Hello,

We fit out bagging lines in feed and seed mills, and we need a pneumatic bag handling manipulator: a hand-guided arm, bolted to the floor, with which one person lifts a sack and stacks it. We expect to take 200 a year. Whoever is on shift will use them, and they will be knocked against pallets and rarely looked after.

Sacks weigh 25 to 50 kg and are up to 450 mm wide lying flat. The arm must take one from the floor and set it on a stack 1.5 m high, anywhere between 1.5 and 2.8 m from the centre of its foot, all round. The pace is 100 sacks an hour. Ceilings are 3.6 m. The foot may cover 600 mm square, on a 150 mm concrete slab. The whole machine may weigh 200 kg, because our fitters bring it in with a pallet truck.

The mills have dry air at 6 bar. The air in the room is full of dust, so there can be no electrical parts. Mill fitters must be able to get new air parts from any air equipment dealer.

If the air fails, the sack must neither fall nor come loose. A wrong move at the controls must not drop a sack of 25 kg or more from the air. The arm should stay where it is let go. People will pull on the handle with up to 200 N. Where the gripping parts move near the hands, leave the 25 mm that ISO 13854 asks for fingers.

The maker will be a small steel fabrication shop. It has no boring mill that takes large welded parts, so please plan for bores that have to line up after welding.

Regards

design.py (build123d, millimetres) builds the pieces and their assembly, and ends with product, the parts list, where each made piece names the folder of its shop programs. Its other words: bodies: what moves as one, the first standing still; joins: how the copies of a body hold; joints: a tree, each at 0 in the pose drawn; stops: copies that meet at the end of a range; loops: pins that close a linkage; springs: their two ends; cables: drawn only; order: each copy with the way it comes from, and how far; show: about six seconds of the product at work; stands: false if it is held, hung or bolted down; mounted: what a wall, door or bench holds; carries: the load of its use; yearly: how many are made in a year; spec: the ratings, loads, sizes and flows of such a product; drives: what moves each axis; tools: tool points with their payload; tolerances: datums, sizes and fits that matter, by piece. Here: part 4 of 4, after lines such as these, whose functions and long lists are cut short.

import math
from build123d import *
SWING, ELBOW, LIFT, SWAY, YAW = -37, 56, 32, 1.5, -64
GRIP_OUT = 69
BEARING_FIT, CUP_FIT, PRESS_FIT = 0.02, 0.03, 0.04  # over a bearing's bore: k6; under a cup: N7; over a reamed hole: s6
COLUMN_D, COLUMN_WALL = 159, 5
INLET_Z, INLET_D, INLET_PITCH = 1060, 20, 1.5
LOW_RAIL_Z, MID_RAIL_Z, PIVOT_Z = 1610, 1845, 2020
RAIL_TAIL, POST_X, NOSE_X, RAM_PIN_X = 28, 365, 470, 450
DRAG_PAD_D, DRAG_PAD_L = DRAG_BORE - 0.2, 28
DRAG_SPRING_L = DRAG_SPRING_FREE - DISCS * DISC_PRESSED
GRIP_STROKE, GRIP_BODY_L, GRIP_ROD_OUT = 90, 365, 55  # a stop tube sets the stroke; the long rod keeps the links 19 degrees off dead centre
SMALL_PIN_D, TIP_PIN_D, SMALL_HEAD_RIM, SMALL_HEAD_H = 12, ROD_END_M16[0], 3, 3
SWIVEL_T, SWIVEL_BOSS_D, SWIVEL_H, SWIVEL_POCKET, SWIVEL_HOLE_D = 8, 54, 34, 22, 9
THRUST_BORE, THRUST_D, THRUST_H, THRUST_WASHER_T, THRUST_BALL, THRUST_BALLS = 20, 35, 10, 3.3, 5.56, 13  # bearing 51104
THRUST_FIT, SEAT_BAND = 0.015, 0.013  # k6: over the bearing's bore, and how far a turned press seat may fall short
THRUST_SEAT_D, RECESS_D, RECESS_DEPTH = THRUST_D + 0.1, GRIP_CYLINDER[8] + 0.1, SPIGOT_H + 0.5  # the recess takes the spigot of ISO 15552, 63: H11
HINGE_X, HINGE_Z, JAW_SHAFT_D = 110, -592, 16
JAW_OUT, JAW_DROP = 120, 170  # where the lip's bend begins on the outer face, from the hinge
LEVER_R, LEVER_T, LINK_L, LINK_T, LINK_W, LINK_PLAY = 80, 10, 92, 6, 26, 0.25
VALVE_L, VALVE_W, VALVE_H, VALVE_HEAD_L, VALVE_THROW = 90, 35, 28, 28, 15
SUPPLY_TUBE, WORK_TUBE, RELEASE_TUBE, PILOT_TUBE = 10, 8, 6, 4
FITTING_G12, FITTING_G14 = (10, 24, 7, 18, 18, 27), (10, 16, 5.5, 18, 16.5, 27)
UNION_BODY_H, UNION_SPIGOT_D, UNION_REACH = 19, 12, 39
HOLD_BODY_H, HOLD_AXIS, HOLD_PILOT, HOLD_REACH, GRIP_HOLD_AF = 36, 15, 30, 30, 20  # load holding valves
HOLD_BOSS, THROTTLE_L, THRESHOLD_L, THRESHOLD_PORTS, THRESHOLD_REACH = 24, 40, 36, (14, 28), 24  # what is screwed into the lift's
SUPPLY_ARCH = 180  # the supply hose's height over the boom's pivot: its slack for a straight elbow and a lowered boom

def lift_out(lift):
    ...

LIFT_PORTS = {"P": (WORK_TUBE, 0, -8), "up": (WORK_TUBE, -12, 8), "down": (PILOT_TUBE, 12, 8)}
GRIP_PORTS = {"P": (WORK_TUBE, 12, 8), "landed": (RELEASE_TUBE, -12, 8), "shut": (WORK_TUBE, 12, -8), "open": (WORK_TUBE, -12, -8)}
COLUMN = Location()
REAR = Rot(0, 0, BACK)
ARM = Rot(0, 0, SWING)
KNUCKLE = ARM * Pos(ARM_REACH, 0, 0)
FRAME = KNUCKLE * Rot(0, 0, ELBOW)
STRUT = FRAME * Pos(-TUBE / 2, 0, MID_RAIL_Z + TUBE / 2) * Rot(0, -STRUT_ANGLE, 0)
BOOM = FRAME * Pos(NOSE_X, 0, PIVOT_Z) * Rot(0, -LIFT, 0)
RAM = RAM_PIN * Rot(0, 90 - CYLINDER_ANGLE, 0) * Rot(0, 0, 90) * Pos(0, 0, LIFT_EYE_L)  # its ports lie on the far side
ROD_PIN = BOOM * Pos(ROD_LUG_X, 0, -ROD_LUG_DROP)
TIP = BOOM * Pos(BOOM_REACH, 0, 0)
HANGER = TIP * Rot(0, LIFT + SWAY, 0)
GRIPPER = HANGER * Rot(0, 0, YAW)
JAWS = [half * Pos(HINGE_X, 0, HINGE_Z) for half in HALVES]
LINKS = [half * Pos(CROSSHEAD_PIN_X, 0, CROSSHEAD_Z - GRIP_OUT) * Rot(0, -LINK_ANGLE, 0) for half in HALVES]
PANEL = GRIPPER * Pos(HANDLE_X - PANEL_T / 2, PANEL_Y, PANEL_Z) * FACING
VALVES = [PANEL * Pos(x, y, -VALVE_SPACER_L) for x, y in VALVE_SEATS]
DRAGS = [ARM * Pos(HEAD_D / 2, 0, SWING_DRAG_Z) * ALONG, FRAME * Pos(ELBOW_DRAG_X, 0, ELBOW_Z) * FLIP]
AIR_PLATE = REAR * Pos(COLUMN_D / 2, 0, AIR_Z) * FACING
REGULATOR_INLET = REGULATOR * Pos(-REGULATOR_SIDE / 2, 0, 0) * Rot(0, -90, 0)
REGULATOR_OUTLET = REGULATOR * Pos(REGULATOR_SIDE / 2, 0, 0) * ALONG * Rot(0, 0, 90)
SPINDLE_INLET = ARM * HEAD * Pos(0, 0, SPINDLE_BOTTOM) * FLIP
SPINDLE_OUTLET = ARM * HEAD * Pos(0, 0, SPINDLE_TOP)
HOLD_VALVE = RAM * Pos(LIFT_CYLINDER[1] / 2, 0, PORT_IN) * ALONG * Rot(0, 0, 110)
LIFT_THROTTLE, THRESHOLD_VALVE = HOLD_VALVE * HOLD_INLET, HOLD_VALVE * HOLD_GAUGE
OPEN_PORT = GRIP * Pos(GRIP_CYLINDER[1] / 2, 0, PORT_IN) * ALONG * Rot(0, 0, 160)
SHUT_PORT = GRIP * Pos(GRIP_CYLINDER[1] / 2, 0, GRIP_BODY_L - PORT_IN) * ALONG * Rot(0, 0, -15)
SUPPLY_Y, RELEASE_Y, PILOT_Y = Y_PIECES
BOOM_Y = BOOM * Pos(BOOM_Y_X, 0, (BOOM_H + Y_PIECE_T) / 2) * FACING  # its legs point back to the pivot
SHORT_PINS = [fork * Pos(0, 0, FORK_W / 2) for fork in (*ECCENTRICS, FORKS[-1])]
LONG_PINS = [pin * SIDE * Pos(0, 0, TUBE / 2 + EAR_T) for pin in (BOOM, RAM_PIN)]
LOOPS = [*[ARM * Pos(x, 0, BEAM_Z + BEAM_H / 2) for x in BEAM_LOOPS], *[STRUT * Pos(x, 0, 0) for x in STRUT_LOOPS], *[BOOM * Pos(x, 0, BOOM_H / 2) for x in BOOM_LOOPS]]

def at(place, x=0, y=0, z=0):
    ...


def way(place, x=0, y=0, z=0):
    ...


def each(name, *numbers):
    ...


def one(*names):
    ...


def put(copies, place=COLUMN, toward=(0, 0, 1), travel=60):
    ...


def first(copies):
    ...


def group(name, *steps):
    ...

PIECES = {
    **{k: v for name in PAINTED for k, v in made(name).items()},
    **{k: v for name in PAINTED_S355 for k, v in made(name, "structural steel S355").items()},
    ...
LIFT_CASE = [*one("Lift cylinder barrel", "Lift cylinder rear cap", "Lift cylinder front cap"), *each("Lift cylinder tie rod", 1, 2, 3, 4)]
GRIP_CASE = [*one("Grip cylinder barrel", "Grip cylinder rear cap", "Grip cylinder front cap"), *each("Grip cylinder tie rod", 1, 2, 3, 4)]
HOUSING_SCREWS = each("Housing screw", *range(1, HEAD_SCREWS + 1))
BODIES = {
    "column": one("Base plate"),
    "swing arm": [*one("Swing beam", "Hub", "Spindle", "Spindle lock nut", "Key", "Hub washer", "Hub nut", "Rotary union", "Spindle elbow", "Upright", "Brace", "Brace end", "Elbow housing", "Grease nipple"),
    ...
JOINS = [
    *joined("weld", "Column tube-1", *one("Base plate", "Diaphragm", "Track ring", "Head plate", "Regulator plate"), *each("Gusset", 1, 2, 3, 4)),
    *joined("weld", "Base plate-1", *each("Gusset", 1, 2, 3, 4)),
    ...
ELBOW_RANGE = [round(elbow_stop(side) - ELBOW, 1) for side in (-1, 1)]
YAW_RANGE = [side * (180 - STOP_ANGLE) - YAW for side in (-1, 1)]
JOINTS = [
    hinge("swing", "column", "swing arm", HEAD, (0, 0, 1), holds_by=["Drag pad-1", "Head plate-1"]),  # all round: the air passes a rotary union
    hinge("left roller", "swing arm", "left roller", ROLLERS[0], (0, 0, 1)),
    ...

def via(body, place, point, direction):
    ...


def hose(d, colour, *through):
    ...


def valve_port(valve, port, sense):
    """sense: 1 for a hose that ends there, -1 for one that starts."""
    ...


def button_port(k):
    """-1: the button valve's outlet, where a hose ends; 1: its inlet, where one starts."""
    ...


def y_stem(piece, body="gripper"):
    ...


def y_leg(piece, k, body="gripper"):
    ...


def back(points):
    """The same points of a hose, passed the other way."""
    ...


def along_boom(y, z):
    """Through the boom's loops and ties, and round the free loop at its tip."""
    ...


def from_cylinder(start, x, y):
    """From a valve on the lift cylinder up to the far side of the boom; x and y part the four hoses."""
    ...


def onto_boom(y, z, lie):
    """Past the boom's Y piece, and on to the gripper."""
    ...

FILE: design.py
def holding_port(place, z):
    """The end of a hose in a holding valve on the grip cylinder."""
    return via("gripper", place, (HOLD_REACH, 0, z), (-1, 0, 0))


def threshold_port(n):
    return via("lift cylinder", THRESHOLD_VALVE, (THRESHOLD_REACH, 0, THRESHOLD_PORTS[n]), (1, 0, 0))


def hanging(x, y, z, *toward):
    """A point of a hose on the gripper, on its way down unless told otherwise."""
    return via("gripper", GRIPPER, (x, y, z), toward or (0, 0, -1))


ORANGE, BLUE = "#d9763c", "#4a55a8"
SUPPLY_LIE, LIFT_LIE, PILOT_LIE, RELEASE_LIE = (-4.5, 5), (5, 4), (-2.5, 11.8), (3, 10.8)  # where the hoses lie in the loops
# Air, 6 bar, up to 270 Nl/min; there is nothing electric. No hose is open to the air that carries or grips the load, and nothing is driven once the levers are let go.
#   shop line > shut-off and check valve > filter regulator > 10 mm hose up the column > rotary union > spindle > 10 mm hose > boom Y piece > supply Y piece > P of both hand valves
#   lift valve, up > 8 mm hose > lift throttle, set to 170 Nl/min > load holding valve > lift cylinder's rear port; its front port breathes through the silencer
#   lift valve, down > 4 mm hose > pilot of the load holding valve: the air leaves through its throttle, the 8 mm hose and the no-load valve, which keeps 1.1 bar under the piston
#   boom Y piece > 6 mm hose > threshold valve, screwed into the load holding valve and open only under 1.7 bar > 6 mm hose > inlet "landed" of the grip valve
#   grip valve, shut: P > pilot Y piece > holding valve on the grip cylinder's front port, and pilot of the one on its rear port
#   grip valve, open: "landed" > button valve, if that is pressed too > release Y piece > holding valve on the rear port, and pilot of the one on the front port
#   grip valve, let go: both hoses are vented and both checks close, so the jaws stop where they are, and stay there if the air fails or a hose breaks
#   From the bottom of the stroke to its top the empty gripper takes 1.2 to 2 bar, a 25 kg sack 2.3 to 3.7 and a 50 kg sack 3.4 to 5.5.
#   So empty jaws open up to about a level boom, and loaded ones once the sack is set down, while the air still carries the gripper.
#   A sack under about 11 kg can still be let go in the air close to the floor.
CABLES = [
    hose(SUPPLY_TUBE, ORANGE, via("column", REGULATOR_OUTLET, (FITTING_G14[5], 0, FITTING_G14[4]), (1, 0, 0)), via("column", REAR, (COLUMN_D / 2 + 80, 18, INLET_Z - 55), (0, -1, 3)),
         *[via("column", REAR, (COLUMN_D / 2 + x, 0, INLET_Z), (-1, 0, 0)) for x in (28, -10)], via("column", COLUMN, (0, 0, INLET_Z + 90), (0, 0, 1)), via("column", SPINDLE_INLET, (0, 0, UNION_REACH), (0, 0, -1))),
    hose(SUPPLY_TUBE, ORANGE, via("swing arm", SPINDLE_OUTLET, (FITTING_G12[5], 0, FITTING_G12[4]), (1, 0, 0)),
         *[via("swing arm", loop, (0, 0, 5.5), (1, 0, 0)) for loop in LOOPS[:3]],
         via("swing arm", KNUCKLE, (-100, 0, MID_RAIL_Z + 15), (5, 0, 4)),
         *[via("elbow frame", loop, (0, 0, 5.5), (1, 0, 0)) for loop in LOOPS[3:5]],
         via("elbow frame", FRAME, (POST_X - 35, 0, PIVOT_Z + 70), (1, 0, 4)), via("elbow frame", FRAME, (POST_X + 40, 0, PIVOT_Z + SUPPLY_ARCH), (1, 0, 0)),
         *back(y_leg(BOOM_Y, -1, "boom"))),
    hose(SUPPLY_TUBE, ORANGE, *back(y_stem(BOOM_Y, "boom")), *along_boom(*SUPPLY_LIE), *y_stem(SUPPLY_Y)),
    hose(RELEASE_TUBE, BLUE, *from_cylinder(threshold_port(0), -14, 6), *back(y_leg(BOOM_Y, 1, "boom"))),
    hose(WORK_TUBE, BLUE, *from_cylinder(via("lift cylinder", LIFT_THROTTLE, (0, 0, THROTTLE_L), (0, 0, 1)), 0, -4), *onto_boom(23, 5, LIFT_LIE),
         hanging(49, 48, -205, 0.15, -0.15, -1), hanging(77, 12, -315, 0.5, -0.5, -1), valve_port(VALVES[0], LIFT_PORTS["up"], 1)),
    hose(PILOT_TUBE, BLUE, *from_cylinder(via("lift cylinder", HOLD_VALVE, (HOLD_REACH, 0, HOLD_PILOT), (1, 0, 0)), -5, 9), *onto_boom(21, 20, PILOT_LIE),
         hanging(60, 38, -205, 0.15, -0.2, -1), hanging(90, 14, -315, 0.5, -0.3, -1), valve_port(VALVES[0], LIFT_PORTS["down"], 1)),
    hose(RELEASE_TUBE, BLUE, *from_cylinder(threshold_port(1), 5, 8), *onto_boom(26, 13, RELEASE_LIE),
         hanging(61, 47, -205, 0.1, -0.15, -1), hanging(83, -31, -375, 0.4, -0.4, -1), valve_port(VALVES[1], GRIP_PORTS["landed"], 1)),
    hose(WORK_TUBE, ORANGE, *y_leg(SUPPLY_Y, 1), hanging(70, 20, -320, 0.3, -0.3, -1), valve_port(VALVES[0], LIFT_PORTS["P"], 1)),
    hose(WORK_TUBE, ORANGE, *y_leg(SUPPLY_Y, -1), hanging(71, -8, -350, 0.3, -0.2, -1), valve_port(VALVES[1], GRIP_PORTS["P"], 1)),
    hose(WORK_TUBE, BLUE, *y_leg(PILOT_Y, 1), hanging(81, 9, -420, 0.6, -0.6, -0.6), valve_port(VALVES[1], GRIP_PORTS["shut"], 1)),
    hose(WORK_TUBE, BLUE, *y_leg(PILOT_Y, -1), holding_port(SHUT_PORT, HOLD_AXIS)),
    hose(PILOT_TUBE, BLUE, *back(y_stem(PILOT_Y)), hanging(40, 0, -230, 0.1, -0.2, 1), holding_port(OPEN_PORT, HOLD_PILOT)),
    hose(WORK_TUBE, BLUE, *y_leg(RELEASE_Y, -1), hanging(56, -44, -385, 0.15, -0.2, -1), button_port(-1)),
    hose(WORK_TUBE, BLUE, button_port(1), hanging(95, -64, -448, 1, 1, 0), valve_port(VALVES[1], GRIP_PORTS["open"], 1)),
    hose(WORK_TUBE, BLUE, *back(y_stem(RELEASE_Y)), holding_port(OPEN_PORT, HOLD_AXIS)),
    hose(PILOT_TUBE, BLUE, *y_leg(RELEASE_Y, 1), hanging(52, 0, -350, 0.2, 0.2, -1), holding_port(SHUT_PORT, HOLD_PILOT)),
]


def pinned(pin, n, place):
    """A shoulder pin from its head's side; washer and nut from the other."""
    return [put(pin, place, travel=110), put(f"Pin washer-{n}", place, (0, 0, -1), 35), put(f"Pin lock nut-{n}", place, (0, 0, -1), 35)]


def drag_steps(n):
    return [put(f"Drag {name}-{n}", DRAGS[n - 1], travel=70) for name in ("pad", "spring", "screw")]


def jaw_steps(n):
    jaw = JAWS[n - 1]
    return [group(f"jaw {n}", first(f"Jaw hub-{n}"), put(f"Jaw lever-{n}", jaw, (0, 1, 0), 170), put(f"Jaw arm-{2 * n - 1}", jaw, (0, -1, 0), 90), put(f"Jaw arm-{2 * n}", jaw, (0, 1, 0), 90),
                  put(f"Jaw plate-{n}", jaw, (1, 0, 0)), put(f"Jaw bush-{2 * n - 1}", jaw, (0, -1, 0), 25), put(f"Jaw bush-{2 * n}", jaw, (0, 1, 0), 25)),
            put(f"@jaw {n}", jaw, (0.25, 0, -1), 130), put(f"Jaw shaft-{n}", jaw, (0, -1, 0), 340),
            put(f"Shaft circlip-{2 * n - 1}", jaw, (0, -1, 0), 10), put(f"Shaft circlip-{2 * n}", jaw, (0, 1, 0), 10),
            put(f"Link-{2 * n - 1}", jaw, (0, -1, 0), 20), put(f"Link-{2 * n}", jaw, (0, 1, 0), 20),
            put(each("Link pin", 2 * n - 1, 2 * n), jaw, (0, 1, 0), 32), put(each("Pin circlip", 2 * n - 1, 2 * n), jaw, (0, -1, 0), 10)]


ORDER = [
    first(each("Anchor stud", 1, 2, 3, 4)),
    group("column", first("Base plate-1"), put("Column tube-1"), put(each("Gusset", 1, 2, 3, 4)), put("Diaphragm-1", travel=250), put("Track ring-1", travel=260),
          put("Head plate-1"), put("Regulator plate-1", AIR_PLATE)),
    put("@column", travel=80), put(each("Anchor washer", 1, 2, 3, 4)), put(each("Anchor nut", 1, 2, 3, 4)),
    put("Hose gland-1", AIR_PLATE, travel=20),
    put(one("Filter regulator", "Filter bowl", "Pressure gauge"), AIR_PLATE), put(each("Regulator screw", 1, 2), AIR_PLATE),
    put("Shut-off valve-1", REGULATOR_INLET, travel=20), put("Regulator elbow-1", REGULATOR_OUTLET, travel=20),
    group("swing bearing", first("Swing bearing housing-1"), put(["Swing bearing cup-1", "Swing bearing cone-1"]), put(["Swing bearing cup-2", "Swing bearing cone-2"], toward=(0, 0, -1)),
          put("Spindle-1", travel=330), put("Spindle lock nut-1", toward=(0, 0, -1), travel=30), put("Swing seal-1", travel=150), put("Key-1", ARM, (1, 0, 0), 20),
          put(one("Rotary union", "Rotary union socket"), toward=(0, 0, -1), travel=20)),
    put("@swing bearing", travel=370), put(HOUSING_SCREWS, travel=40),
    put("Hand hole cover-1", AIR_PLATE, travel=30), put(each("Cover screw", 1, 2), AIR_PLATE, travel=20),
    group("swing arm", first("Swing beam-1"), put("Hub-1", ARM, (-1, 0, 0)), put("Elbow housing-1", ARM, (1, 0, 0)), put("Upright-1", toward=(0, 0, -1)), put("Drag boss-1", DRAGS[0], (0, 0, -1)),
          put("Brace end-1", toward=(0, 0, -1), travel=100), put("Brace-1", ARM, (0, 1, 0)), put("Drag disc-1", toward=(0, 0, -1)), put(each("Hose loop", 1, 2, 3)),
          *[put([f"Upper roller ear-{n}", f"Lower roller ear-{n}"], ARM, (0, side, 0)) for n, side in ((1, 1), (2, -1))],
          put("Cup circlip-1", travel=40), put("Cup circlip-2", toward=(0, 0, -1), travel=40),
          put(["Elbow bearing cup-1", "Elbow bearing cone-1"]), put(["Elbow bearing cup-2", "Elbow bearing cone-2"], toward=(0, 0, -1)),
          put("Elbow seal-1"), put("Elbow seal-2", toward=(0, 0, -1)), put("Grease nipple-1", ARM, (0, -1, 0), 20)),
    put("@swing arm", travel=420), put("Hub washer-1"), put("Hub nut-1"), put("Spindle elbow-1"),
    put(["Track roller core-1", "Track roller-1"], ARM, (0, 1, 0)), put(each("Fork shim", 1, 2), ARM, (0, 1, 0)), *pinned("Roller pin-1", 1, SHORT_PINS[0]),
    put(["Track roller core-2", "Track roller-2"], ARM, (0, -1, 0)), put(each("Fork shim", 3, 4), ARM, (0, -1, 0)), *pinned("Roller pin-2", 2, SHORT_PINS[1]),
    *drag_steps(1), put("Elbow spacer-1"),
    group("elbow frame", first("Bottom rail-1"), put("Lower sleeve-1"), put("Drag boss-2"), put("Frame post-1"), put("Middle rail-1", FRAME, (-1, 0, 0)), put("Upper sleeve-1"), put("Frame strut-1"),
          put(each("Tube cap", 1, 2), FRAME, (-1, 0, 0)), put("Tube cap-3", FRAME, (1, 0, 0)), put("Tube cap-4"),
          *[put(copies, FRAME, (0, side, 0)) for n, side in ((1, -1), (2, 1)) for copies in ([f"Frame ear-{n}", f"Cylinder ear-{n}"], f"Ear screw-{n}")], put(each("Hose loop", 4, 5), STRUT),
          put("Buffer boss-1", FRAME, (0, 1, 0), 70), put("Elbow buffer-1", FRAME, (0, -1, 0), 30), put("Elbow buffer-2", FRAME, (0, 1, 0), 30)),
    put("@elbow frame", FRAME, (1, 0, 0), 120), put("Elbow bush-1", toward=(0, 0, -1), travel=80), put("Elbow pin-1", toward=(0, 0, -1), travel=300), put("Elbow cross pin-1", FRAME, (0, -1, 0)),
    put("Pin washer-6", toward=(0, 0, -1)), put("Pin lock nut-6", toward=(0, 0, -1)), *drag_steps(2),
    group("boom", first("Boom tube-1"), put("Boom boss-1", BOOM, (0, -1, 0)), put(each("Rod lug", 1, 2), BOOM, (0, 0, -1)), put(each("Hose loop", 6, 7, 8, 9), BOOM),
          put("Boom bush-1", BOOM, (0, -1, 0), 25), put("Boom bush-2", BOOM, (0, 1, 0), 25)),
    put("@boom", BOOM, (1, 0, 0), 80), *pinned("Long pin-1", 4, LONG_PINS[0]),
    group("lift cylinder", first([*LIFT_CASE, *one("Lift cylinder rod", "Lift cylinder eye ball")]),
          put("Lift rod nut-1", RAM), put(one("Lift rod end", "Lift rod end ball"), RAM), put("Silencer-1", RAM, (1, 0, 0), 20),
          group("holding valve", first("Load holding valve-1"), put("Lift throttle-1", LIFT_THROTTLE, travel=20), put("Threshold valve-1", THRESHOLD_VALVE, travel=20)),
          put("@holding valve", HOLD_VALVE, travel=20)),
    put("@lift cylinder", RAM, (0, -1, 0), 120), put(each("Eye spacer", 1, 2), RAM, (0, -1, 0)), *pinned("Long pin-2", 5, LONG_PINS[1]),
    put(each("Fork shim", 5, 6), BOOM, (1, 0, 0)), *pinned("Short pin-1", 3, SHORT_PINS[2]),
    group("gripper",
          first("Hood-1"), put("Hood doubler-1", GRIPPER, (0, 0, -1), 100), put("End plate-1", GRIPPER, (0, 1, 0)), put("End plate-2", GRIPPER, (0, -1, 0)),
          group("handle", first("Handle-1"), put("Handle bar-1", GRIPPER, (0, 0, -1), 110), put("Valve panel-1", PANEL), put(each("Handle stay", 1, 2), GRIPPER, (-1, 0, 0))),
          put("@handle", GRIPPER, (1, 0, 0), 140), put(each("Handle plug", 1, 2), GRIPPER, (0, 0, -1), 20), put(each("Handle plug", 3, 4), GRIPPER, (-1, 0, 0), 20),
          put(each("Valve spacer", 1, 2, 3, 4, 5, 6), PANEL, (0, 0, -1)), put(one("Lift valve", "Lift valve lever"), PANEL, (0, 0, -1), 70), put(one("Grip valve", "Grip valve lever"), PANEL, (0, 0, -1), 70),
          put(each("Valve screw", 1, 2, 3, 4, 5, 6), PANEL, travel=50), put("No-load valve-1", PANEL, (0, 0, -1), 20),
          put("Button valve-1", GRIPPER), put(each("Button valve screw", 1, 2), GRIPPER, (0, 0, -1), 40),
          put([*GRIP_CASE, "Grip cylinder rod-1"], GRIPPER, travel=180), put(each("Cylinder screw, thread lock", 1, 2, 3, 4), GRIPPER, (0, 0, -1), 40),
          put(each("Grip holding valve", 1, 2), GRIPPER, (1, 0, 0), 12),
          put("Crosshead nut-1", GRIPPER, (0, 0, -1)), put("Crosshead-1", GRIPPER, (0, 0, -1)), *jaw_steps(1), *jaw_steps(2),
          group("swivel", first("Swivel stud-1"), put(one("Thrust bearing shaft washer", "Thrust bearing housing washer"), GRIPPER, travel=70), put("Swivel flange-1", GRIPPER, travel=80),
                put(one("Hanger rod end", "Hanger rod end ball"), GRIPPER), put("Hanger lock pin-1", HANGER, (1, 0, 0), 20)),
          put("@swivel", GRIPPER), put(each("Swivel screw, thread lock", 1, 2, 3, 4), GRIPPER, travel=30),
          put(one("Supply Y piece", "Release Y piece", "Pilot Y piece"), GRIPPER, (1, 0, 0)), {"put": each("Cable tie", 1, 2, 3), "in_place": "tied"}),
    put("@gripper", GRIPPER, (0, 0, -1), 80), put(each("Tip spacer", 1, 2), TIP, (1, 0, 0)), put("Tip pin-1", TIP, (0, -1, 0)), put("Shaft circlip-5", TIP, (0, 1, 0), 10),
    put("Boom Y piece-1", BOOM), {"put": [*each("Boom tie", 1, 2), *one("Boom Y tie", "Bundle tie")], "in_place": "tied"},
]


def boom_at(angle):
    return {"lift": round(lift_out(angle) - lift_out(LIFT), 1), "sway": round(LIFT - angle, 1)}


SHOW = [
    {"move": {**boom_at(-39), "grip": GRIP_STROKE - GRIP_OUT, "elbow": -35, "lift lever": -VALVE_THROW}, "seconds": 1.6},  # down over a sack on the floor
    {"move": {"grip": -GRIP_OUT, "grip lever": -VALVE_THROW, "lift lever": 0}, "seconds": 0.8},  # shut the jaws
    {"move": {**boom_at(5), "swing": 70, "elbow": 30, "yaw": 70, "grip lever": 0, "lift lever": VALVE_THROW}, "seconds": 1.8},  # lift it and walk it round
    {"move": {**boom_at(-12), "lift lever": -VALVE_THROW}, "seconds": 0.7},  # onto the stack
    {"move": {"grip": 0, "grip lever": VALVE_THROW, "lift lever": 0}, "seconds": 0.6},  # let go
    {"move": {**boom_at(LIFT), "swing": 0, "elbow": 0, "yaw": 0, "grip lever": 0, "lift lever": VALVE_THROW}, "seconds": 1.5},
]


def held_seat(d):
    """The press seat under a pin's head, turned closer than its running shank."""
    return {"features": [{"at": [d / 2, 0, 2], "size": [-SEAT_BAND, 0]}]}


PAYLOAD_KG, AIR_BAR = 50, 6
product = {
    "name": "Pneumatic bag handling manipulator arm",
    "yearly": 200,
    "pieces": PIECES,
    "tolerances": {"Link pin": held_seat(SMALL_PIN_D + PRESS_FIT), "Tip pin": held_seat(TIP_PIN_D + PRESS_FIT), "Swivel stud": held_seat(THRUST_BORE + THRUST_FIT),
                   "Swivel flange": {"datums": [[SWIVEL_BOSS_D / 2, 0, 0], [RECESS_D / 2, 0, RECESS_DEPTH / 2]]}},
    "bodies": BODIES,
    "joins": JOINS,
    "joints": JOINTS,
    "stops": [*[{"joint": "elbow", "at": end, "between": [buffer, "Swing beam-1"]} for end, buffer in zip(ELBOW_RANGE, each("Elbow buffer", 1, 2))],
              *[{"joint": "yaw", "at": end, "between": one("Swivel flange", "Swivel stud")} for end in YAW_RANGE]],
    "springs": [{"copy": f"Drag spring-{n}", "from": [body, at(place, z=DRAG_PAD_L)], "to": [body, at(place, z=DRAG_PAD_L + DRAG_SPRING_L)]}
                for n, body, place in zip((1, 2), ("swing arm", "elbow frame"), DRAGS)],
    "loops": [{"type": "ball", "between": ["lift rod", "boom"], "at": at(ROD_PIN), "axis": way(ROD_PIN, y=-1)},
              *[{"between": [f"{side} links", f"{side} jaw"], "at": at(link, x=LINK_L), "axis": way(link, y=-1)} for side, link in zip(("front", "rear"), LINKS)]],
    # Each brake is a holding valve: it keeps the load if the air fails, but locks no rod, so the boom rises if a sack bursts
    "drives": [{"joint": "lift", "by": one("Lift cylinder barrel", "Lift cylinder rod"), "rated": 4712, "peak": 4712, "speed": 85, "brake": True},
               {"joint": "grip", "by": one("Grip cylinder barrel", "Grip cylinder rod"), "rated": 1682, "peak": 1870, "speed": 100, "brake": True}],
    "tools": [{"on": "Hood-1", "at": at(GRIPPER, z=HINGE_Z - JAW_DROP / 2), "payload_kg": PAYLOAD_KG}],
    "cables": CABLES,
    "order": ORDER,
    "show": SHOW,
    "carries": [{"on": each("Jaw plate", 1, 2), "newtons": round(9.81 * PAYLOAD_KG)}],
    "stands": False,
    "mounted": ["Base plate-1", *each("Anchor stud", 1, 2, 3, 4)],
    "spec": {"grams": 147000,
             "loads": [{"in": "Spindle-1", "bar": AIR_BAR}, {"on": "Handle-1", "newtons": 200, "way": way(GRIPPER, x=1)}],
             "flows": [{"of": "air", "bar": AIR_BAR, "in": at(SPINDLE_INLET, z=UNION_REACH - 2), "out": at(SPINDLE_OUTLET, FITTING_G12[5] - 2, 0, FITTING_G12[4]), "bore": 6}]},
}
